Hand-over after the visit to the boatyard, cabin cruisers

The yard needs an opening porthole with an insect screen for its deckhouse walls, above the hull side. Crews want air at anchor and a dry cabin under way. Volume is about 2,000 a year.

**Where it fits**
- The wall has a round cut-out of 210 mm and is 30 to 40 mm thick. The yard fixes everything with its own 5 mm countersunk screws.
- People walk along the side deck. Nothing may swing outside, and nothing may stand more than 25 mm out from the wall.
- Inside, lockers begin 200 mm to either side of the opening's centre. Above the centre, 400 mm of wall is bare.
- Fully open, the window must lie within 50 mm of the lining, as people sit below it.

**What it must do**
- Keep out water at 18 kPa when shut.
- Shut tight by hand, without tools, at no more than 1.5 N m on any fastening. A heavy hand at 2 N m must not damage it.
- Stay at any angle where it is left, against 1.5 times its own weight, as the boat moves.
- Move with no more than 50 N at its edge.
- Give a clear view at least 150 mm across with the screen in place.
- Stop mosquitoes: no hole wider than 1.2 mm. The screen comes out from the cabin without tools and must not be able to fall overboard.
- Let the owner renew the seal without disturbing the glass.

**Conditions and limits**
- Salt spray, strong sun, and years without care.
- Mass no more than 4.5 kg, without the yard's screws.
- Cost ex works no more than 150 euros.

The designer's answer:

**What the water and the heavy hand ask**

Nothing may swing outside, so the lid opens inward and the sea pushes it off its seat. With a seal line 204 mm across, 18 kPa gives 0.018 × π × 102² = 590 N. The fastenings must hold more than that before any water comes.

The other load is a heavy hand. With a slippery screw thread, 2 N m acts on an effective lever of about 1.6 mm and pulls 1,250 N at each fastening.

**Hinge above, because of the lockers**

The tube nearly fills the cut-out, so a lid must span about 207 mm. Hinged at the side and folded flat, it would reach at least 310 mm from the centre, and the lockers start at 200 mm. The hinge therefore goes on top.

Its pin lies 122 mm above the centre and the lid is 229 mm across, so the open lid reaches 122 + 122 + 114.5 = 358.5 mm. At 180 degrees the knuckle lands on two toes of the hinge base, and the lid lies within 30 mm of the lining.

**Sheet and tube for the frame**

A cast frame would bring the lugs with it, but needs thicker walls. The tube, two rings and lid ring weigh about 2.5 kg in 3 mm stainless steel 316. At 5 mm they would weigh 4.2 kg, and the glass adds 0.7 kg: over the limit. A rolled tube and laser-cut rings also need no large casting tools, which serves the cost aim.

The tube is 207 mm outside and runs 51 mm behind the flange. On a 40 mm wall it passes the 3 mm trim ring with 8 mm to spare; on a 30 mm wall it stands 21 mm out. A 60 mm tube would stand 30 mm out.

The flange is 270 mm across, because the feet of hinge and clamps reach 134.6 mm from the centre. The trim ring's screws sit on a smaller circle and are turned 12 degrees, so the axes of screws from the two faces stay 26 mm apart.

**A narrow rim into a hollow gasket**

The tube's end stands 6 mm above the flange and is the sealing rim. It presses the gasket's 3 mm skin into a hollow 5 mm wide. The estimate is 2 N per millimetre for a squeeze of 1.5 mm, so 2 × 641 mm = 1,280 N, or about 430 N at each of three holding points.

The gasket is EPDM. Its barb snaps into a groove in the lid's skirt, in front of the glass, so it can be renewed alone.

The 8 mm toughened pane lies in adhesive, 1.5 mm from the lid's lip behind it. Water presses it towards that lip, so it needs no screwed retaining ring.

**Two screw clamps and the hinge**

One clamp opposite the hinge would let the lid rock about the line between them. Two clamps, each 120 degrees from the hinge, give three holding points. Cam levers would be quicker, but they close to a fixed height and cannot follow rubber that has taken a set. Screws can.

Each M8 swing bolt turns in a clevis and enters a slotted fork on the lid. Its two-winged knob is glass-filled nylon over a brass thread. With ordinary friction, 1 N m gives about 440 N.

The fork passes 1.5 mm above the clevis when the gasket is fully squeezed. By estimate it lands there at about 800 N a bolt, and a harder hand then adds little to the flange's load.

**A hinge that holds at any angle**

The lid weighs about 1.55 kg, so level it needs 15.2 N × 0.122 m = 1.9 N m, or 2.8 N m with the brief's factor. A hook would hold at one angle only.

Instead, two disc springs press a shoe onto nylon sleeves round a fixed 7 mm pin. At 1,500 N each, drag is 2 × 0.2 × 3,000 N × 3.475 mm = 4.2 N m wet, and 7.3 N m dry at a friction of 0.35. The squeeze closes within the knuckle, so the ears don't carry it.

**Keeping the screen on board**

The ledge in the bore is a flat ring, 3 mm thick and 8 mm wide. It is 185 mm inside; the screen frame is 196 mm across. The screen enters from the cabin and stops there. A rubber fin bends over in the bore and holds it, and two wire loops pull it out. The ledge's gap lies lowest, so that it doesn't dam water. The fin still does while the screen is in, and needs drain notches no wider than 1.2 mm. Even at the gap the opening is 100.5 + 92.5 = 193 mm, so the frame can't slip through edge-on. A ledge 3 mm wide would weigh about 0.07 kg less, but leave 198 mm.

**Processes at 2,000 a year**

- Tube: rolled from strip, seam welded and sized. Its rim is faced after all the frame's welding, so it ends flat.
- Flange, trim ring and ledge: laser cut, the ledge from the disc that falls out of the flange. Countersinks go 2 mm into the 3 mm sheet.
- Lid ring: drawn, with a 4 mm inside corner radius, then grooved. Turning it from solid would waste most of the metal.
- Hinge base, knuckle, clevises, forks and brake shoe: investment cast, all but the shoe with rounded edges. Hinge and clevis bores are finished after welding, so that they line up.
- Swing bolts: headed from wire, with rolled threads.
- Pins, sleeves and brass inserts: turned from bar. Knobs: moulded over the inserts.
- Pull loops: bent from wire.
- Gasket and screen seal: moulded as whole rings.
- Screen frame: pressed from 0.6 mm sheet.

Pane, adhesive, mesh, nylon washers, disc springs and set screws are bought.

**Order of assembly**

1. Weld ledge and flange to the tube, weld on hinge base and clevises, then face the rim and drill hinge base and clevises.
2. Weld knuckle and forks to the lid ring and bore the knuckle. Polish and passivate both weldments.
3. Bed the pane, let it cure, and snap in the gasket.
4. Slide in sleeves, shoe and springs. Hang the lid, press in the pin and fit the set screws.
5. Fit bolts, washers, pivot pins and knobs.
6. Build the screen and push it onto its ledge. The trim ring goes on last.

**Check against the brief**

- Cut-out: met, with 3 mm of clearance on the diameter, and 1 mm at the weld behind the flange. Walls of 30 to 40 mm: met, with 8 mm of tube to spare on the thickest. The yard's screws: met, by 6.35 mm holes with 10.3 mm countersinks.
- Outside: met; 21 mm at most, and nothing swings there.
- Lockers: met; the loosened knobs reach about 167 mm sideways. Wall above: met, 358.5 mm. Open lid: met, 30 mm from the lining.
- Water at 18 kPa: to be tested. The preload of about 1,280 N exceeds the 590 N.
- Shut at 1.5 N m: to be tested; about 1 N m by estimate. A lighter hand squeezes the gasket less than 1.5 mm.
- Heavy hand: to be tested, and the weakest point. By estimate the 3 mm flange may yield beside a clevis from about 1,000 N. The forks should land first, but that too is an estimate. A 4 mm flange adds only about 0.19 kg and, by the square of its thickness, yields from about 1,780 N, above the 1,250 N. It must replace the 3 mm one before release.
- Holding open: missed once the hinge has worn. New, it is to be tested; 4.2 N m wet against 2.8 N m. Wear of about 0.03 mm uses up the springs' reserve, and the drag must then be reset with a hexagon key. If nobody does, the lid can drop on people below, so softer springs with more travel must keep the drag above 2.8 N m for years. A wear test must set that travel. A taller knuckle needs a pin as much higher, and the open lid then moves out by twice that, with 20 mm free.
- Moving force: to be tested; (7.3 + 1.9) N m / 0.2365 m = 39 N.
- View: met; 174 mm through the frame and about 168 mm between the loops.
- Mosquitoes: met; the glass-fibre mesh is 20 × 20 to the inch, and its 0.28 mm strands leave 1.27 − 0.28 = 0.99 mm. Common 16 × 16 mesh would let in a little more air, but leave 1.3 mm. Screen removal: met. Retention: met, flat and edge-on; the widest opening is 193 mm for the 196 mm frame. The fin is folded, not squeezed, so it holds only lightly.
- Seal renewal: met; the gasket snaps out in front of the glass, which stays in its adhesive.
- Salt, sun and neglect: missed at the hinge, whose drag needs resetting as it wears. The rest is to be tested; 316 steel and EPDM are chosen for it.
- Mass: met, 3.82 kg as drawn and about 4.0 kg with the 4 mm flange.
- Cost: not shown to be within 150 euros; parts and labour must be priced at 2,000 a year before release. Flat rings, a rolled tube, a drawn lid and small castings serve it.

Some points stay open. Squeeze beside the hinge cannot be adjusted, and tolerances may leave only 0.9 mm there. The water test must include that squeeze with an aged gasket; if it leaks, the hinge base must be drilled lower and its toes cut down as much. Loosened knobs rest on the lining before the bolts reach their own stops, and can mark it, so the clevis ramps must be raised. Knobs can be unscrewed right off; the bolts need a stop at their ends. The open lid's forks come within about 2 mm of the lining, so the wall there must be flat, which the yard has yet to confirm.

The model below still has the stiff hinge springs, the 3 mm flange, the low clevis ramps, bolts without end stops and a screen fin without drain notches. All of these must change before its release.

design.py (build123d, millimetres) builds the pieces and their assembly, and ends with product, the parts list, where each made piece names the folder of its shop programs. Its other words: bodies: what moves as one, the first standing still; joins: how the copies of a body hold; joints: a tree, each at 0 in the pose drawn; after: joints that move first; holds_by: the pair that keeps a setting, or hand, or load; flexible: thin and springy; stops: copies that meet at the end of a range; order: each copy with the way it comes from, and how far; show: about six seconds of the product at work; stands: false if it is held, hung or bolted down; mounted: what a wall, door or bench holds; comes_out: pulls right out; bends: pressed aside as the other moves; in_place: wound, tied or threaded where it sits; yearly: how many are made in a year; spec: the ratings, loads, sizes and flows of such a product.

FILE: design.py
"""Round opening porthole, 8 inch, in 316 stainless steel: hinged glass, two swing-bolt clamps, insect screen."""
from math import acos, asin, atan2, cos, degrees, hypot, radians, sqrt, tan

from build123d import *


# Frame
PLATE_T = 3
FLANGE_D, TRIM_D = 270, 266
SPIGOT_D, SPIGOT_L = 207, 51  # passes the standard 8-1/4 in (210) cut-out; 2 in long behind the flange
RIM_H, RIM_R = 6, 1.2  # the sealing rim stands proud of the flange
FLANGE_BORE, TRIM_BORE = SPIGOT_D + 0.4, SPIGOT_D + 2
HOLES, HOLE_D, SINK_D = 6, 6.35, 10.3  # 1/4 in holes for the yard's 5 mm (No. 10) countersunk screws
FLANGE_PCD, TRIM_PCD, TRIM_TURN = 249, 242, 12
DECK = SPIGOT_L + PLATE_T  # the flange's cabin face; heights of hinge, clamps and shut lid count from it
BORE_R = SPIGOT_D / 2 - PLATE_T
PEG_D, PEG_L, PEG_HOLE = 6, 2, 6.2  # cast pegs locate hinge base and clevises in the flange

# Lid
OPEN, FULL_OPEN = 90, 180
LID_D, LID_WINDOW, LID_Z, LID_H = 229, 190, 6, 18
LID_T, LID_BEND = 3, 4
LID_TOP = LID_Z + LID_H
PANE_D, PANE_T, PANE_Z = 216, 8, 11.5  # the pane's edge, on a bed of 1.5
GASKET_BORE, LIP_R, LIP_H, LIP_W = 190, 96, 3.5, 1.5
SQUEEZE, HOLLOW_W, SKIN_T, HEEL_TIGHT = 1.5, 5, 3, 0.5  # the rim presses the gasket's skin into a hollow; its heel is tight in the skirt
CATCH_Z, CATCH_W, CATCH_H, BARB_H, LEAD_IN = 2, 2.5, 1, 0.8, 0.5  # the skirt's groove and the gasket's barb
LAP_R = 107  # knuckle and forks lap over the lid's corner to this radius

# Hinge
HINGE_Y, PIVOT_H = 122, 14
HINGE_L, EAR_L, EAR_R, BRIDGE_H, EDGE_R = 84, 14, 6, 2, 0.8
TOE_X, TOE_Y, TOE_L, TOE_W, TOE_H = 26, 7, 10, 4, 2.5  # the lid's stops, behind the ears
KNUCKLE_L = HINGE_L - 2 * EAR_L - 0.6
KNUCKLE_TOP = PIVOT_H - TOE_H  # above the pin: it lies on the toes when fully open
PIN_D, PIN_DOME, PIN_SINK = 7, 1, 9
PIN_PLAY, PIN_TIGHT, PIN_NECK = 0.05, 0.02, HINGE_L - EAR_L + 1
HINGE_PEGS = [(side * (HINGE_L - EAR_L) / 2, 0) for side in (-1, 1)]

# Hinge brake: 2 x 1500 N on nylon drag with 4 N m wet and 7 N m dry, and the level lid needs 1.9 N m
SLEEVE_D, SLEEVE_L, SLEEVE_PLAY, SLEEVE_X = 9, KNUCKLE_L / 2 - 0.2, 0.04, KNUCKLE_L / 4  # the two sleeves fill the bore
KEYWAY_W, KEYWAY_TO = 9.2, 7.2
SHOE_W, SHOE_FROM, SHOE_SEAT, SHOE_TO = 8.8, 3, 5.7, 6.8
DISC_D, DISC_BORE, DISC_T, DISC_FREE, DISC_SQUEEZE = 9, 4.3, 1, 1.3, 0.1  # DIN 6796 size 4; a tenth of a turn gives 1500 N
SET_D, SET_L, SET_SOCKET, DOG_D, DOG_L = 6, 6, 2, 4, 1.5  # ISO 4028 M6x6, short dog point

# Clamps
CLAMP_R, CLAMP_ANGLES = 128.5, (210, 330)
HANG, KNOB_OUT, KNOB_TURN = 39, 27, (20, 0)  # slack: the bolts hang below level, and the knobs stand so far from the pivots
CLEVIS_W, CLEVIS_GAP, CLEVIS_R, CLEVIS_HEEL = 26, 11.8, 5.5, 7
CLEVIS_PEGS = [((CLEVIS_R - CLEVIS_HEEL) / 2, side * (CLEVIS_W + CLEVIS_GAP) / 4) for side in (-1, 1)]
AXLE_D, AXLE_L, AXLE_SINK, SOCKET_AF, SOCKET_L = 6, 25, 7.5, 3, 3  # the socket takes a 3 mm hexagon key
AXLE_PLAY, AXLE_PITCH, AXLE_THREAD_L = 0.05, 1, 8  # M6 in the far ear
WASHER_D, WASHER_BORE, WASHER_T = 12, 6.4, 1.6
BOLT_D, BOLT_PITCH, BOLT_L, THREAD_FROM, EYE_R = 8, 1.25, 36, 10, 6
FORK_Z, FORK_T, FORK_W, FORK_ROOT, FORK_WAIST = 21, 6, 31, 42, 11
FORK_BEND, FORK_TIP, FORK_CURL, RIB_T, RIB_END, COVE_R = 3, 9.5, 2, 3, 8.5, 3
SLOT_W, SLOT_END, SEAT_R, RECESS_R, RECESS_H = 10, 6.5, 10, 11.5, 0.8
SEAT = FORK_Z + FORK_T - PIVOT_H  # from the pivot to the foot of a tight knob
KNOB_H, BOSS_D, BOSS_H, KNOB_PARTING, KNOB_BORE = 25, 19, 14, 18, 8.6
WING_L, WING_W, WING_END, CROWN, DRAFT = 42, 24, 6, 3, 2
KNOB_WALL, POCKET_H = 3, 6.5  # the wings are cored from below, where solid ones would blend into the boss
INSERT_D, INSERT_L, INSERT_Z, GROOVE_W, GROOVE_H = 12, 14, 2, 2, 0.8

# Screen
SCREEN_Z, SCREEN_T, SCREEN_BORE, SCREEN_D, SCREEN_LIFT = 43, 0.6, 174, 196, 30
CREST_FROM, CREST_R, CREST_TO, CREST_SLOPE, CREST_BEND = 88, 93, 95, 22, 1.8
MESH_PITCH, STRAND, MESH_T, WEAVE_D = 1.27, 0.28, 0.5, 175.5
SEAL_BORE, SEAL_WALL, FIN_T, FIN_TIGHT = 192, 1, 0.8, 0.5  # the seal's channel and fin
LEDGE_W, LEDGE_T, LEDGE_ARC = 8, PLATE_T, 350  # so wide that the screen's frame can't pass edge-on, even at the gap
WIRE_D, LOOP_R, LOOP_TAIL, LOOP_PITCH = 1.2, 5.4, 6, 1.5

UP, DOWN = (Align.CENTER, Align.CENTER, Align.MIN), (Align.CENTER, Align.CENTER, Align.MAX)
HINGE_ON_FLANGE = Pos(0, HINGE_Y, 0)
CLEVISES_ON_FLANGE = [Rot(0, 0, a) * Pos(CLAMP_R, 0, 0) for a in CLAMP_ANGLES]
PEG_PLACES = [HINGE_ON_FLANGE * Pos(p) for p in HINGE_PEGS] + [c * Pos(p) for c in CLEVISES_ON_FLANGE for p in CLEVIS_PEGS]
KNUCKLE_ON_LID = Pos(0, HINGE_Y, PIVOT_H - LID_Z)
FORK_ON_LID = Pos(CLAMP_R, 0, FORK_Z - LID_Z)


def corners(sketch, *points):
    """The sketch's corners that lie nearest these points."""
    return [sketch.sketch_local.vertices().sort_by_distance((*p, 0))[0] for p in points]


def both_sides(points):
    """Half an outline, with its mirror image across x."""
    return [(x, -y) for x, y in points] + points[::-1]


def make_spigot():
    with BuildPart() as spigot:
        with BuildSketch(Plane.XZ) as wall:
            with Locations((BORE_R, 0)):
                Rectangle(PLATE_T, DECK + RIM_H, align=Align.MIN)
            fillet(wall.vertices().group_by(Axis.Y)[-1], RIM_R)
        revolve(axis=Axis.Z)
    return spigot.part


def screwed_ring(outside, bore, circle):
    with BuildPart() as ring:
        with BuildSketch():
            Circle(outside / 2)
            Circle(bore / 2, mode=Mode.SUBTRACT)
        extrude(amount=PLATE_T)
        with Locations((0, 0, PLATE_T)), PolarLocations(circle / 2, HOLES):
            CounterSinkHole(HOLE_D / 2, SINK_D / 2, counter_sink_angle=90)
    return ring.part


def make_flange():
    with BuildPart() as flange:
        add(screwed_ring(FLANGE_D, FLANGE_BORE, FLANGE_PCD))
        with Locations(PEG_PLACES):
            Hole(PEG_HOLE / 2)
    return flange.part


def make_trim_ring():
    return screwed_ring(TRIM_D, TRIM_BORE, TRIM_PCD)  # countersunk on its weather face


def lid_form(inset=0, depth=LID_H):
    """The lid's outside as a solid, or with an inset its inside; z = 0 is the edge of the skirt."""
    with BuildPart() as form:
        with Locations((0, 0, LID_H - depth)):
            Cylinder(LID_D / 2 - inset, depth - inset, align=UP)
        fillet(form.edges().sort_by(Axis.Z)[-1], LID_BEND + LID_T - inset)
    return form.part


def make_lid_ring(turned=True):
    wall = LID_D / 2 - LID_T
    with BuildPart() as ring:
        add(lid_form())
        add(lid_form(LID_T), mode=Mode.SUBTRACT)
        Hole(LID_WINDOW / 2)
        if turned:
            Cone(wall + LEAD_IN, wall, LEAD_IN, align=UP, mode=Mode.SUBTRACT)
            with Locations((0, 0, CATCH_Z)):
                Cylinder(wall + CATCH_H, CATCH_W, align=UP, mode=Mode.SUBTRACT)
    return ring.part


def make_pane():
    with BuildPart() as pane:
        Cylinder(PANE_D / 2, PANE_T, align=UP)
        chamfer(pane.edges().filter_by(GeomType.CIRCLE), 0.5)
    return pane.part


def make_gasket():
    """It snaps into the skirt in front of the pane, covers the skirt's edge and seals on the rim; its lip enters the bore."""
    face, seat = RIM_H - SQUEEZE - LID_Z, PANE_Z - LID_Z
    edge, wall, tip = LID_D / 2 - 0.5, LID_D / 2 - LID_T + HEEL_TIGHT, face - LIP_H
    barb = [(wall, CATCH_Z), (wall + BARB_H, CATCH_Z), (wall + BARB_H, CATCH_Z + 1), (wall, CATCH_Z + CATCH_W)]
    with BuildPart() as gasket:
        with BuildSketch(Plane.XZ) as section:
            Polygon((edge, face), (edge, 0), (wall, 0), *barb, (wall, seat), (GASKET_BORE / 2, seat),
                    (LIP_R, tip), (LIP_R + LIP_W, tip), (BORE_R - 0.5, face), align=None)
            fillet(corners(section, (edge, face), (BORE_R, face)), 1)
            fillet(corners(section, (LIP_R, tip), (LIP_R + LIP_W, tip)), 0.6)
            with Locations((BORE_R + PLATE_T / 2, face + SKIN_T)):
                RectangleRounded(HOLLOW_W, LID_H, 1.5, align=(Align.CENTER, Align.MIN), mode=Mode.SUBTRACT)
        revolve(axis=Axis.Z)
    return gasket.part


def make_pane_bed():
    """The adhesive behind and round the pane. A jig sets the pane's face from the hinge bore, so the bed takes up the tolerances of glass and sheet."""
    with BuildPart() as bed:
        add(lid_form(LID_T, LID_TOP - PANE_Z))
        add(Pos(0, 0, PANE_Z - LID_Z) * make_pane(), mode=Mode.SUBTRACT)
        Hole(LID_WINDOW / 2)
    return bed.part


def make_hinge_base(drilled=True):
    with BuildPart() as base:
        with BuildSketch(Plane.YZ):
            Rectangle(2 * EAR_R, PIVOT_H, align=(Align.CENTER, Align.MIN))
            with Locations((0, PIVOT_H)):
                Circle(EAR_R)
        extrude(amount=HINGE_L / 2, both=True)
        with BuildSketch(Plane.XZ), Locations((0, BRIDGE_H)):
            RectangleRounded(HINGE_L - 2 * EAR_L, 2 * PIVOT_H, EDGE_R, align=(Align.CENTER, Align.MIN))
        extrude(amount=EAR_R, both=True, mode=Mode.SUBTRACT)
        ends = base.faces().filter_by(Axis.X).sort_by(Axis.X)
        fillet([e for f in (ends[0], ends[-1]) for e in f.edges() if e.center().Z > 0], EDGE_R)
        with BuildSketch(), Locations((-TOE_X, TOE_Y), (TOE_X, TOE_Y)):
            RectangleRounded(TOE_L, TOE_W, EDGE_R)
        extrude(amount=TOE_H)
        with Locations(HINGE_PEGS):
            Cylinder(PEG_D / 2, PEG_L, align=DOWN)
        if drilled:
            with Locations(Plane.YZ.offset(HINGE_L / 2)), Locations((0, PIVOT_H)):
                CounterSinkHole(PIN_D / 2, PIN_SINK / 2, counter_sink_angle=90)
    return base.part


def make_knuckle(drilled=True):
    with BuildPart() as knuckle:
        with BuildSketch(Plane.YZ) as section:
            with Locations((EAR_R, -EAR_R)):
                Rectangle(HINGE_Y - LAP_R + 2 * EAR_R, EAR_R + KNUCKLE_TOP, align=(Align.MAX, Align.MIN))
            fillet(section.vertices().group_by(Axis.X)[-1], EAR_R)
        extrude(amount=KNUCKLE_L / 2, both=True)
        fillet(knuckle.faces().filter_by(Axis.X).edges(), EDGE_R)
        add(KNUCKLE_ON_LID.inverse() * lid_form(), mode=Mode.SUBTRACT)
        with Locations((0, -HINGE_Y)):
            Hole(LAP_R, 2 * LID_H)
        if drilled:
            with Locations(Plane.YZ):
                Hole(SLEEVE_D / 2)
            Box(KNUCKLE_L, KEYWAY_W, KEYWAY_TO, align=UP, mode=Mode.SUBTRACT)  # for the brake shoe
            with Locations((-SLEEVE_X, 0), (SLEEVE_X, 0)):  # M6 for the set screws
                Cylinder(SET_D / 2, KNUCKLE_TOP, align=UP, mode=Mode.SUBTRACT)
    return knuckle.part


def make_hinge_pin():
    """The knurled end is pressed into one ear, so the pin stands still while the sleeves turn on it."""
    run, grip = (PIN_D - PIN_PLAY) / 2, (PIN_D + PIN_TIGHT) / 2
    top = HINGE_L - PIN_DOME
    with BuildPart() as pin:
        with BuildSketch(Plane.XZ):
            with BuildLine():
                Polyline((0, HINGE_L), (0, 0), (run - 0.5, 0), (run, 0.5), (run, PIN_NECK), (grip, PIN_NECK + 0.2), (grip, top))
                TangentArc((0, HINGE_L), (grip, top), tangent=(1, 0))
            make_face()
        revolve(axis=Axis.Z)
    return pin.part


def make_friction_sleeve():
    """The lid's bearing and the lining of its brake: the shoe squeezes it onto the pin."""
    with BuildPart() as sleeve:
        Cylinder((SLEEVE_D - SLEEVE_PLAY) / 2, SLEEVE_L)
        Hole(PIN_D / 2)
    return sleeve.part


def make_brake_shoe():
    """It spreads the springs' force along both sleeves. Each spring lies in a notch, and the screw's point passes through it."""
    with BuildPart() as shoe:
        with BuildSketch(Plane.YZ):
            with Locations((0, SHOE_FROM)):
                Rectangle(SHOE_W, SHOE_TO - SHOE_FROM, align=(Align.CENTER, Align.MIN))
            Circle((SLEEVE_D - SLEEVE_PLAY) / 2, mode=Mode.SUBTRACT)
        extrude(amount=SLEEVE_L, both=True)
        with Locations((-SLEEVE_X, 0, SHOE_SEAT), (SLEEVE_X, 0, SHOE_SEAT)):
            Box(DISC_D + 0.5, SHOE_W, DISC_FREE, align=UP, mode=Mode.SUBTRACT)
            Hole(DOG_D / 2 + 0.25)
    return shoe.part


def make_disc_spring():
    """At its free height: the screw presses its crown down by DISC_SQUEEZE."""
    with BuildPart() as disc:
        with BuildSketch(Plane.XZ):
            Polygon((DISC_D / 2, 0), (DISC_D / 2, DISC_T), (DISC_BORE / 2, DISC_FREE), (DISC_BORE / 2, DISC_FREE - DISC_T), align=None)
        revolve(axis=Axis.Z)
    return disc.part


def make_set_screw():
    """z = 0 is the shoulder behind its point, which bears on the spring."""
    with BuildPart() as screw:
        Cylinder(SET_D / 2, SET_L - DOG_L, align=UP)
        chamfer(screw.edges().sort_by(Axis.Z)[0], 0.5)
        Cylinder(DOG_D / 2, DOG_L, align=DOWN)
        with BuildSketch(Plane.XY.offset(SET_L - DOG_L)):
            RegularPolygon(SOCKET_AF / 2, 6, major_radius=False)
        extrude(amount=-SET_SOCKET, mode=Mode.SUBTRACT)
    return screw.part


def make_clevis(drilled=True):
    """x points away from the bore. The hanging bolt lies on a ramp at the edge of the bridge."""
    lean = asin(CLEVIS_R / hypot(CLEVIS_HEEL, PIVOT_H)) - atan2(CLEVIS_HEEL, PIVOT_H)
    ramp = [(x, PIVOT_H - BOLT_D / 2 / cos(radians(HANG)) - x * tan(radians(HANG))) for x in (CLEVIS_R - 1, CLEVIS_R + 1)]
    with BuildPart() as clevis:
        with BuildSketch(Plane.XZ):
            with BuildLine():
                foot = Polyline((-CLEVIS_HEEL, 0), (CLEVIS_R, 0), (CLEVIS_R, PIVOT_H))
                top = CenterArc((0, PIVOT_H), CLEVIS_R, 0, 180 + degrees(lean))
                Line(top @ 1, foot @ 0)
            make_face()
        extrude(amount=CLEVIS_W / 2, both=True)
        fillet([e for e in clevis.faces().filter_by(Axis.Y).edges() if e.center().Z > 0], 0.6)
        with BuildSketch(Plane.XZ):
            Polygon((-CLEVIS_HEEL, ramp[0][1]), *ramp, (ramp[1][0], 2 * PIVOT_H), (-CLEVIS_HEEL, 2 * PIVOT_H), align=None)
        extrude(amount=CLEVIS_GAP / 2, both=True, mode=Mode.SUBTRACT)
        with Locations(CLEVIS_PEGS):
            Cylinder(PEG_D / 2, PEG_L, align=DOWN)
        if drilled:
            with Locations(Location((0, CLEVIS_W / 2, PIVOT_H), (-90, 0, 0))):
                CounterSinkHole(AXLE_D / 2, AXLE_SINK / 2, counter_sink_angle=90)
    return clevis.part


def make_pivot_pin():
    """A headless screw of one diameter, borne by both ears; the end at z = 0 is threaded."""
    with BuildPart() as pin:
        Cylinder((AXLE_D - AXLE_PLAY) / 2, AXLE_L, align=UP)
        chamfer(pin.edges().sort_by(Axis.Z)[0], 0.7)
        chamfer(pin.edges().sort_by(Axis.Z)[-1], 0.3)
        with BuildSketch(Plane.XY.offset(AXLE_L)):
            RegularPolygon(SOCKET_AF / 2, 6, major_radius=False)
        extrude(amount=-SOCKET_L, mode=Mode.SUBTRACT)
        with Locations((0, 0, AXLE_L)):  # room for the broach's chips
            Hole(SOCKET_AF / 2, SOCKET_L + 1)
    return pin.part


def make_washer():
    with BuildPart() as washer:
        Cylinder(WASHER_D / 2, WASHER_T, align=UP)
        Hole(WASHER_BORE / 2)
    return washer.part


def make_swing_bolt():
    with BuildPart() as bolt:
        Sphere(EYE_R)
        Box(3 * EYE_R, BOLT_D, 3 * EYE_R, mode=Mode.INTERSECT)
        Cylinder(BOLT_D / 2, BOLT_L, align=UP)
        chamfer(bolt.edges().sort_by(Axis.Z)[-1], 0.8)
        with Locations(Plane.XZ):
            Hole(AXLE_D / 2)
    return bolt.part


def make_fork():
    """x points away from the lid, from the bolt's axis. The tips curl up, so that a slack knob can't slide off."""
    side, root, slot, skirt = FORK_W / 2, FORK_ROOT / 2, SLOT_W / 2, LID_D / 2 - CLAMP_R
    back, foot, end = skirt - 12, LID_Z + 1 - FORK_Z, FORK_TIP + 2
    edge = [(back, root), (skirt - 3, root), (-FORK_WAIST, side - 0.5), (0, side + 0.5), (FORK_TIP + 3, slot + 2), (FORK_TIP - 4, slot), (slot - SLOT_END, slot)]
    with BuildPart() as fork:
        with BuildSketch() as plan:
            Polygon(*both_sides(edge), align=None)
            for (x, y), radius in zip(edge[1:], (4, 8, 11, 2.2, 4)):
                fillet(corners(plan, (x, y), (x, -y)), radius)
            with Locations((slot - SLOT_END, 0)):
                Circle(slot, mode=Mode.SUBTRACT)
        extrude(amount=LID_H, both=True)
        with BuildSketch(Plane.XZ) as profile:
            Polygon((back, foot), (skirt, foot), (-RIB_END, 0), (FORK_BEND, 0), (end, FORK_T - 1),
                    (end, FORK_T + FORK_CURL + 1), (FORK_BEND + 1, FORK_T), (back, FORK_T), align=None)
            fillet(corners(profile, (-RIB_END, 0), (FORK_BEND, 0), (FORK_BEND + 1, FORK_T)), 6)
        extrude(amount=root, both=True, mode=Mode.INTERSECT)
        top = fork.edges().filter_by_position(Axis.Z, FORK_T - 0.01, LID_H)
        fillet(top - top.filter_by(Axis.Y), EDGE_R)
        with BuildPart(mode=Mode.SUBTRACT):  # a hollow that leaves a rib at each side, and a cove that blends into the skirt
            with BuildSketch():
                Polygon(*both_sides([(x, y - RIB_T) for x, y in edge[:4]]), align=None)
            extrude(amount=foot)
            with BuildSketch(Plane.XZ):
                with Locations((skirt + 1 + COVE_R, -COVE_R)):
                    Rectangle(LID_H, COVE_R, align=(Align.MAX, Align.MIN))
                    Circle(COVE_R, mode=Mode.SUBTRACT)
            revolve(axis=Axis((-CLAMP_R, 0, 0), (0, 0, 1)), mode=Mode.SUBTRACT)
        Cylinder(RECESS_R, 2 * RECESS_H, mode=Mode.SUBTRACT)
        with Locations((0, 0, FORK_T)):  # the knob's seat
            Cylinder(SEAT_R, 2 * FORK_CURL, align=UP, mode=Mode.SUBTRACT)
        add(FORK_ON_LID.inverse() * lid_form(), mode=Mode.SUBTRACT)
        with Locations((-CLAMP_R, 0)):
            Hole(LAP_R, 2 * LID_H)
    return fork.part


def make_insert():
    with BuildPart() as insert:
        Cylinder(INSERT_D / 2, INSERT_L, align=UP)
        with BuildSketch(Plane.XZ), Locations((INSERT_D / 2, INSERT_L / 2)):
            Rectangle(2 * GROOVE_H, GROOVE_W)
        revolve(axis=Axis.Z, mode=Mode.SUBTRACT)
        Hole(BOLT_D / 2)
    return insert.part


def wings(inset=0):
    """The grip's outline: a diamond with round corners."""
    reach = WING_L / 2 - WING_END
    lean = (WING_W / 2 - WING_END) / reach
    x, y = reach + (WING_END - inset) / lean, (WING_W / 2 - inset) / sqrt(1 - lean**2)
    with BuildSketch() as outline:
        Polygon((x, 0), (0, y), (-x, 0), (0, -y), align=None)
        fillet(corners(outline, (0, y), (0, -y)), WING_W / 2 - inset)
        fillet(corners(outline, (x, 0), (-x, 0)), WING_END - inset)
    return outline.sketch

def make_knob():
    dome, top = (WING_L**2 / 4 + CROWN**2) / (2 * CROWN), INSERT_Z + INSERT_L
    with BuildPart() as knob:
        grip = Pos(0, 0, KNOB_PARTING) * wings()
        extrude(grip, amount=KNOB_H - KNOB_PARTING + 1, taper=DRAFT)
        extrude(grip, amount=BOSS_H - KNOB_PARTING, taper=DRAFT)
        with Locations((0, 0, KNOB_H - dome)):
            Sphere(dome, rotation=(90, 90, 0), mode=Mode.INTERSECT)
        fillet(knob.faces().filter_by(GeomType.SPHERE).edges(), 2.5)
        fillet(knob.faces().sort_by(Axis.Z)[0].edges(), 2)
        extrude(Pos(0, 0, BOSS_H) * wings(KNOB_WALL), amount=POCKET_H, taper=DRAFT, mode=Mode.SUBTRACT)
        with BuildSketch(Plane.XZ) as boss:
            flare = (KNOB_H - KNOB_WALL) * tan(radians(DRAFT / 2))
            Polygon((0, 0), (BOSS_D / 2, 0), (BOSS_D / 2 + flare, KNOB_H - KNOB_WALL), (0, KNOB_H - KNOB_WALL), align=None)
            fillet(corners(boss, (BOSS_D / 2, 0)), 1)
        revolve(axis=Axis.Z)
        fillet(knob.faces().filter_by(Axis.Z).group_by(Axis.Z)[-1].edges(), EDGE_R)
        with BuildSketch(Plane.XZ):
            Polygon((0, 0), (KNOB_BORE / 2, 0), (KNOB_BORE / 2, INSERT_Z), (BOLT_D / 2, INSERT_Z), (BOLT_D / 2, top),
                    (INSERT_D / 2, top), (INSERT_D / 2 + 0.3, KNOB_H), (0, KNOB_H), align=None)
        revolve(axis=Axis.Z, mode=Mode.SUBTRACT)
        add(Pos(0, 0, INSERT_Z) * make_insert(), mode=Mode.SUBTRACT)
    return knob.part


def make_screen_seat():
    """A ledge in the bore, narrower inside than the screen's frame. Its gap lies lowest on the wall, and lets water run out."""
    with BuildPart() as seat:
        with BuildSketch(Plane.XZ), Locations((BORE_R, 0)):
            Rectangle(LEDGE_W, LEDGE_T, align=Align.MAX)
        revolve(axis=Axis.Z, revolution_arc=LEDGE_ARC)
    return seat.part

def screen_dish(outside):
    """The screen frame before its middle is punched out: a bead between two flat lands."""
    crest = (CREST_R - CREST_FROM) * tan(radians(CREST_SLOPE))
    with BuildPart() as dish:
        with BuildSketch(Plane.XZ):
            with BuildLine():
                FilletPolyline((0, 0), (CREST_FROM, 0), (CREST_R, crest), (CREST_TO, 0), (outside / 2, 0), radius=CREST_BEND)
                offset(amount=SCREEN_T, side=Side.LEFT)
            make_face()
        revolve(axis=Axis.Z)
    return dish.part


def make_screen_frame():
    with BuildPart() as frame:
        add(screen_dish(SCREEN_D))
        Hole(SCREEN_BORE / 2)
    return frame.part


def make_mesh():
    # 20 strands to the inch; warp and weft lie in two flat layers
    count, layer = int(SCREEN_BORE / MESH_PITCH), MESH_T / 2 - 0.01
    with BuildSketch() as gaps:
        with GridLocations(MESH_PITCH, 0, count, 1):
            Rectangle(MESH_PITCH - STRAND, SCREEN_D)
        Circle(WEAVE_D / 2, mode=Mode.INTERSECT)
    with BuildPart() as mesh:
        Cylinder(SCREEN_D / 2, MESH_T, align=UP)
        with Locations((0, 0, layer)):
            Cylinder(WEAVE_D / 2 + 1, MESH_T - 2 * layer, align=UP, mode=Mode.SUBTRACT)
        extrude(gaps.sketch, amount=MESH_T / 2, mode=Mode.SUBTRACT)
        extrude(Pos(0, 0, MESH_T / 2) * Rot(0, 0, 90) * gaps.sketch, amount=MESH_T / 2, mode=Mode.SUBTRACT)
    return mesh.part


def make_screen_seal():
    """A rubber channel binds the edges of frame and mesh; it lies on the seat, and its fin bends over in the bore and holds it there."""
    with BuildPart() as seal:
        with BuildSketch(Plane.XZ) as section:
            with Locations((SEAL_BORE / 2, -MESH_T - SEAL_WALL)):
                Rectangle((SCREEN_D - SEAL_BORE) / 2 + SEAL_WALL, MESH_T + SCREEN_T + 2 * SEAL_WALL, align=Align.MIN)
            fillet(section.vertices().group_by(Axis.X)[-1], SEAL_WALL / 2)
            with Locations((0, -MESH_T)):
                Rectangle(BORE_R + FIN_TIGHT, FIN_T, align=Align.MIN)
                Rectangle(SCREEN_D / 2, MESH_T + SCREEN_T, align=Align.MIN, mode=Mode.SUBTRACT)
        revolve(axis=Axis.Z)
    return seal.part


def loop_path():
    """One turn of wire about z, with a tail at each end."""
    with BuildLine() as path:
        turn = Helix(LOOP_PITCH, LOOP_PITCH, LOOP_R, center=(0, 0, -LOOP_PITCH / 2))
        Line(turn @ 0 - (turn % 0) * LOOP_TAIL, turn @ 0)
        Line(turn @ 1, turn @ 1 + (turn % 1) * LOOP_TAIL)
    return path.wire()


def make_pull_loop():
    path = loop_path()
    with BuildPart() as loop:
        with BuildSketch(Plane(path @ 0, z_dir=path % 0)):
            Circle(WIRE_D / 2)
        sweep(path=path)
    return loop.part


# Places
ON_DECK = Pos(0, 0, DECK)
HINGE = ON_DECK * HINGE_ON_FLANGE * Pos(0, 0, PIVOT_H)
LID = HINGE * Rot(-OPEN, 0, 0) * KNUCKLE_ON_LID.inverse()
KNUCKLE = LID * KNUCKLE_ON_LID
BRAKES = [KNUCKLE * Pos(x, 0, 0) for x in (-SLEEVE_X, SLEEVE_X)]
CLEVISES = [ON_DECK * c for c in CLEVISES_ON_FLANGE]
AXLES = [c * Location((0, 0, PIVOT_H), (-90, 0, 0)) for c in CLEVISES]
BOLTS = [c * Pos(0, 0, PIVOT_H) * Rot(0, 90 + HANG, 0) for c in CLEVISES]
KNOBS = [b * Pos(0, 0, KNOB_OUT) * Rot(0, 0, 90 + t) for b, t in zip(BOLTS, KNOB_TURN)]
SCREEN = Pos(0, 0, SCREEN_Z)
LOOP = Pos(CREST_FROM, 0, 0) * Rot(0, -CREST_SLOPE, 0) * Pos(LOOP_PITCH, 0, SCREEN_T + WIRE_D / 2 + LOOP_R) * Rot(0, 90, 0)

if __name__ == "__main__":
    clevis, fork, bolt, knob, insert = make_clevis(), make_fork(), make_swing_bolt(), make_knob(), make_insert()
    axle, washer, loop = make_pivot_pin(), make_washer(), make_pull_loop()
    sleeve, disc, screw = make_friction_sleeve(), make_disc_spring(), make_set_screw()
    assembly = Compound(children=[
        Location() * make_spigot(),  # Spigot-1
        SCREEN * Location((0, 0, -MESH_T - SEAL_WALL), 90 - LEDGE_ARC / 2) * make_screen_seat(),  # Screen seat-1
        Pos(0, 0, SPIGOT_L) * make_flange(),  # Flange-1
        Rot(0, 0, TRIM_TURN) * Location((0, 0, PLATE_T), (180, 0, 0)) * make_trim_ring(),  # Trim ring-1
        ON_DECK * HINGE_ON_FLANGE * make_hinge_base(),  # Hinge base-1
        HINGE * Location((-HINGE_L / 2, 0, 0), (0, 90, 0)) * make_hinge_pin(),  # Hinge pin-1
        *[place * clevis for place in CLEVISES],  # Clevis
        *[place * Pos(0, 0, -AXLE_L / 2) * axle for place in AXLES],  # Pivot pin
        *[place * Pos(0, 0, z) * washer for place in AXLES for z in (-CLEVIS_GAP / 2, CLEVIS_GAP / 2 - WASHER_T)],  # Washer
        *[place * bolt for place in BOLTS],  # Swing bolt
        *[place * knob for place in KNOBS],  # Knob
        *[place * Pos(0, 0, INSERT_Z) * insert for place in KNOBS],  # Insert
        LID * make_lid_ring(),  # Lid ring-1
        LID * make_gasket(),  # Gasket-1
        LID * Pos(0, 0, PANE_Z - LID_Z) * make_pane(),  # Pane-1
        LID * make_pane_bed(),  # Pane bed-1
        KNUCKLE * make_knuckle(),  # Knuckle-1
        *[place * Rot(0, 90, 0) * sleeve for place in BRAKES],  # Friction sleeve
        KNUCKLE * make_brake_shoe(),  # Brake shoe-1
        *[place * Pos(0, 0, SHOE_SEAT) * disc for place in BRAKES],  # Disc spring
        *[place * Pos(0, 0, SHOE_SEAT + DISC_FREE - DISC_SQUEEZE) * screw for place in BRAKES],  # Set screw
        *[LID * Rot(0, 0, a) * FORK_ON_LID * fork for a in CLAMP_ANGLES],  # Fork
        SCREEN * make_screen_frame(),  # Screen frame-1
        SCREEN * Pos(0, 0, -MESH_T) * make_mesh(),  # Mesh-1
        SCREEN * make_screen_seal(),  # Screen seal-1
        *[SCREEN * Rot(0, 0, a) * LOOP * loop for a in (0, 180)],  # Pull loop
    ])

STAINLESS = "stainless steel 316"
UPRIGHT = 90 + HANG
LEAN = degrees(acos(BOLT_D / 2 / hypot(SLOT_END, SEAT)) - atan2(SEAT, SLOT_END))  # on to the end of the slot
TIGHT = (KNOB_OUT - SEAT) / BOLT_PITCH * 360
AJAR, TOUCH = OPEN - 1, TIGHT - 3 * 360  # a hand shuts the lid so far; the knobs' last three turns draw it down
OFF = (BOLT_L - KNOB_OUT) / BOLT_PITCH * 360
PAIR = (1, 2)


def made(folder, material=STAINLESS, finish="polished stainless steel", **more):
    return {"folder": folder, "material": material, "finish": finish, **more}


def thread(male, d, pitch, start, end):
    return {"male": male, "d": d, "pitch": pitch, "from": start, "to": end}


def way(place, sign=1):
    return list(Plane(place).z_dir * sign)


def put(names, direction, travel):
    return {"put": names, "from": direction, "travel": travel}


ABOVE, BELOW, FRONT, BACK = [0, 0, 1], [0, 0, -1], way(LID, -1), way(LID)

product = {
    "name": "Round opening porthole, 8 inch, with screen",
    "yearly": 2000,
    "pieces": {
        "Spigot": made("spigot"),
        "Flange": made("flange"),
        "Trim ring": made("trim_ring", finish="brushed stainless steel"),  # dull on the wall side, polished on the weather face
        "Hinge base": made("hinge_base"),
        "Hinge pin": made("hinge_pin"),
        "Clevis": made("clevis", threads=[thread(False, AXLE_D, AXLE_PITCH, [0, -CLEVIS_GAP / 2, PIVOT_H], [0, -CLEVIS_W / 2, PIVOT_H])]),
        "Pivot pin": made("pivot_pin", threads=[thread(True, AXLE_D, AXLE_PITCH, [0, 0, 0], [0, 0, AXLE_THREAD_L])]),
        "Washer": {"bought": "NYLON M6", "finish": "black plastic"},
        "Swing bolt": made("swing_bolt", threads=[thread(True, BOLT_D, BOLT_PITCH, [0, 0, THREAD_FROM], [0, 0, BOLT_L])]),
        "Knob": made("knob", "PA6-GF30", "black plastic"),
        "Insert": made("insert", "brass C360", "brass", threads=[thread(False, BOLT_D, BOLT_PITCH, [0, 0, 0], [0, 0, INSERT_L])]),
        "Lid ring": made("lid_ring"),
        "Gasket": made("gasket", "rubber EPDM", "black rubber"),  # 60 Shore A: about 430 N a bolt, 1 N m at its knob, gives the full squeeze
        "Pane": {"bought": f"toughened glass disc {PANE_D} x {PANE_T}", "finish": "clear", "material": "glass"},
        "Pane bed": {"bought": "marine polyurethane glazing adhesive, 35 ml", "material": "rubber", "finish": "black rubber"},
        "Knuckle": made("knuckle", threads=[thread(False, SET_D, 1, [x, 0, KNUCKLE_TOP], [x, 0, KEYWAY_TO]) for x in (-SLEEVE_X, SLEEVE_X)]),
        "Friction sleeve": made("friction_sleeve", "PA6", "black plastic"),  # fitted dry, never greased
        "Brake shoe": made("brake_shoe", finish="stainless steel"),
        "Disc spring": {"bought": f"disc spring washer DIN 6796, {DISC_BORE} x {DISC_D} x {DISC_T}", "flexible": True,
                        "material": "stainless spring steel 301", "finish": "stainless steel"},
        "Set screw": {"bought": "set screw with dog point ISO 4028, M6 x 6, A4, with locking patch", "material": STAINLESS, "finish": "stainless steel",
                      "threads": [thread(True, SET_D, 1, [0, 0, 0], [0, 0, SET_L - DOG_L])]},
        "Fork": made("fork"),
        "Screen seat": made("screen_seat"),
        "Screen frame": made("screen_frame"),
        "Mesh": {"bought": f"woven glass-fibre insect mesh, 20 x 20, disc {SCREEN_D}",  # bought ready cut
                 "material": "fabric", "finish": "#55555a plastic", "grams": 5},  # PVC-coated glass fibre
        "Screen seal": made("screen_seal", "rubber EPDM", "black rubber"),  # 45 Shore A
        "Pull loop": made("pull_loop"),
    },
    "bodies": {
        "frame": ["Spigot-1"],
        "lid": ["Lid ring-1", "Gasket-1", "Pane-1", "Pane bed-1", "Knuckle-1", "Brake shoe-1",
                *[f"{name}-{k}" for name in ("Fork", "Friction sleeve", "Disc spring", "Set screw") for k in PAIR]],
        "screen": ["Screen frame-1", "Mesh-1", "Screen seal-1", "Pull loop-1", "Pull loop-2"],
        **{f"bolt {k}": [f"Swing bolt-{k}"] for k in PAIR},
        **{f"knob {k}": [f"Knob-{k}", f"Insert-{k}"] for k in PAIR},
    },
    "joins": [
        ["Flange-1", "Spigot-1", "weld"],  # TIG all round from both sides, fused through: a dressed 3 mm fillet in the cabin, 1 mm in the cut-out
        ["Screen seat-1", "Spigot-1", "weld"],  # TIG, fused along its edges without filler
        ["Hinge base-1", "Flange-1", "weld"], *[[f"Clevis-{k}", "Flange-1", "weld"] for k in PAIR],  # pegs plug welded flush from behind; feet fused round without filler
        ["Knuckle-1", "Lid ring-1", "weld"], *[[f"Fork-{k}", "Lid ring-1", "weld"] for k in PAIR],  # TIG
        ["Pane bed-1", "Lid ring-1", "glue"], ["Pane-1", "Pane bed-1", "glue"],  # on primed steel and glass
        ["Gasket-1", "Lid ring-1", "snap"],  # it is renewed without disturbing the pane
        ["Hinge pin-1", "Hinge base-1", "press"],  # on its knurl
        *[[f"Pivot pin-{k}", f"Clevis-{k}", "glue"] for k in PAIR],  # screwed in, with thread-locking compound
        *[[f"Knob-{k}", f"Insert-{k}", "overmould"] for k in PAIR],
        *[[f"Pull loop-{k}", "Screen frame-1", "weld"] for k in PAIR],  # resistance welds on the tails
        ["Mesh-1", "Screen frame-1", "glue"],
    ],
    "joints": [
        {"name": "lid", "type": "hinge", "on": "frame", "moves": "lid", "at": list(HINGE.position), "axis": [1, 0, 0],
         "range": [OPEN - FULL_OPEN, OPEN], "holds_by": ["Friction sleeve-1", "Hinge pin-1"]},
        *[{"name": f"bolt {k}", "type": "hinge", "on": "frame", "moves": f"bolt {k}", "at": list(place.position), "axis": way(place, -1),
           "range": [0, UPRIGHT + LEAN], "after": {"lid": OPEN}, "holds_by": "hand"}
          for k, place in zip(PAIR, AXLES)],  # with the lid open a bolt folds on inward past this range
        *[{"name": f"knob {k}", "type": "screw", "on": f"bolt {k}", "moves": f"knob {k}", "at": list(place.position), "axis": way(place, -1),
           "pitch": BOLT_PITCH, "range": [-OFF, TIGHT], "after": {"lid": OPEN, f"bolt {k}": UPRIGHT}, "comes_out": True}
          for k, place in zip(PAIR, KNOBS)],
        {"name": "screen", "type": "slide", "on": "frame", "moves": "screen", "at": list(SCREEN.position), "axis": ABOVE,
         "range": [0, SCREEN_LIFT], "comes_out": True, "holds_by": ["Screen seal-1", "Spigot-1"]},
    ],
    "stops": [
        {"joint": "screen", "at": 0, "between": ["Screen seal-1", "Screen seat-1"]},
        {"joint": "lid", "at": OPEN, "between": ["Gasket-1", "Spigot-1"]},  # clamped; the gasket first touches beside the hinge, 4 degrees earlier
        {"joint": "lid", "at": OPEN - FULL_OPEN, "between": ["Knuckle-1", "Hinge base-1"]},
        *[{"joint": f"bolt {k}", "at": 0, "between": [f"Swing bolt-{k}", f"Clevis-{k}"]} for k in PAIR],
        *[{"joint": f"bolt {k}", "at": UPRIGHT + LEAN, "between": [f"Swing bolt-{k}", f"Fork-{k}"]} for k in PAIR],
        *[{"joint": f"knob {k}", "at": TIGHT, "between": [f"Knob-{k}", f"Fork-{k}"]} for k in PAIR],
    ],
    "bends": [["Screen seal-1", "Spigot-1"]],  # the fin is drawn as moulded; the bore folds it over
    "order": [
        {"put": ["Spigot-1"]},
        put(["Screen seat-1"], ABOVE, 30),
        put(["Flange-1"], ABOVE, 20),
        put(["Hinge base-1", "Clevis-1", "Clevis-2"], ABOVE, 20),
        {"group": "lid", "steps": [
            {"put": ["Lid ring-1"]},
            put(["Knuckle-1", "Fork-1", "Fork-2"], BACK, 30),
            {"put": ["Pane bed-1"], "in_place": "poured"},
            put(["Pane-1"], FRONT, 30),
            put(["Gasket-1"], FRONT, 30),
            put(["Friction sleeve-1"], [-1, 0, 0], SLEEVE_L + 5),
            put(["Friction sleeve-2"], [1, 0, 0], SLEEVE_L + 5),
            {"group": "brake", "steps": [{"put": ["Brake shoe-1"]}, put(["Disc spring-1", "Disc spring-2"], BACK, 10)]},
            put(["@brake"], [1, 0, 0], KNUCKLE_L + 5)]},
        put(["@lid"], ABOVE, 30),
        put(["Hinge pin-1"], [1, 0, 0], HINGE_L + 5),
        put(["Set screw-1", "Set screw-2"], BACK, 15),
        *[step for k, axle_at, knob_at in zip(PAIR, AXLES, KNOBS) for step in (
            put([f"Swing bolt-{k}"], ABOVE, 20),
            put([f"Washer-{2 * k - 1}", f"Washer-{2 * k}"], ABOVE, 20),
            put([f"Pivot pin-{k}"], way(axle_at), CLEVIS_W + 5),
            {"group": f"knob {k}", "steps": [{"put": [f"Insert-{k}"]}, put([f"Knob-{k}"], way(knob_at), 30)]},  # moulded round it
            put([f"@knob {k}"], way(knob_at), 20))],
        {"group": "screen", "steps": [
            {"put": ["Screen frame-1"]},
            put(["Pull loop-1", "Pull loop-2"], ABOVE, 15),
            put(["Mesh-1"], BELOW, 10),
            put(["Screen seal-1"], BELOW, 10)]},  # stretched over the edge
        put(["@screen"], ABOVE, SCREEN_LIFT),
        put(["Trim ring-1"], BELOW, 10),
    ],
    "show": [
        {"move": {"lid": AJAR}, "seconds": 1},
        {"move": {f"bolt {k}": UPRIGHT for k in PAIR}, "seconds": 0.6},
        {"move": {f"knob {k}": TOUCH for k in PAIR}, "seconds": 0.7},
        {"move": {"lid": OPEN, **{f"knob {k}": TIGHT for k in PAIR}}, "seconds": 0.7},
        {"move": {"lid": AJAR, **{f"knob {k}": 0 for k in PAIR}}, "seconds": 1},
        {"move": {f"bolt {k}": 0 for k in PAIR}, "seconds": 0.5},
        {"move": {"lid": 0}, "seconds": 1},
        {"move": {"screen": SCREEN_LIFT}, "seconds": 0.5},
        {"move": {"screen": 0}, "seconds": 0.5},
    ],
    "spec": {
        "grams": 3820,
        "mates": [["Flange-1", f"PCD {FLANGE_PCD}"], ["Trim ring-1", f"PCD {TRIM_PCD}"]],
        "loads": [*[{"joint": f"knob {k}", "newton_metres": 2} for k in PAIR],
                  *[{"on": f"Clevis-{k}", "newtons": 1250, "way": ABOVE, "at": list(place.position)} for k, place in zip(PAIR, AXLES)]],  # well above a bolt's pull at 2 N m, about 880 N
        "flows": [{"of": "air", "bar": 0, "in": [0, 0, PLATE_T], "out": [0, 0, DECK], "open": {"lid": 0}}],  # through the screen; the shut lid also keeps out sea water at 0.18 bar
    },
    "stands": False,
    "mounted": ["Flange-1", "Trim ring-1"],  # each is bedded on the wall with six of the yard's screws
}
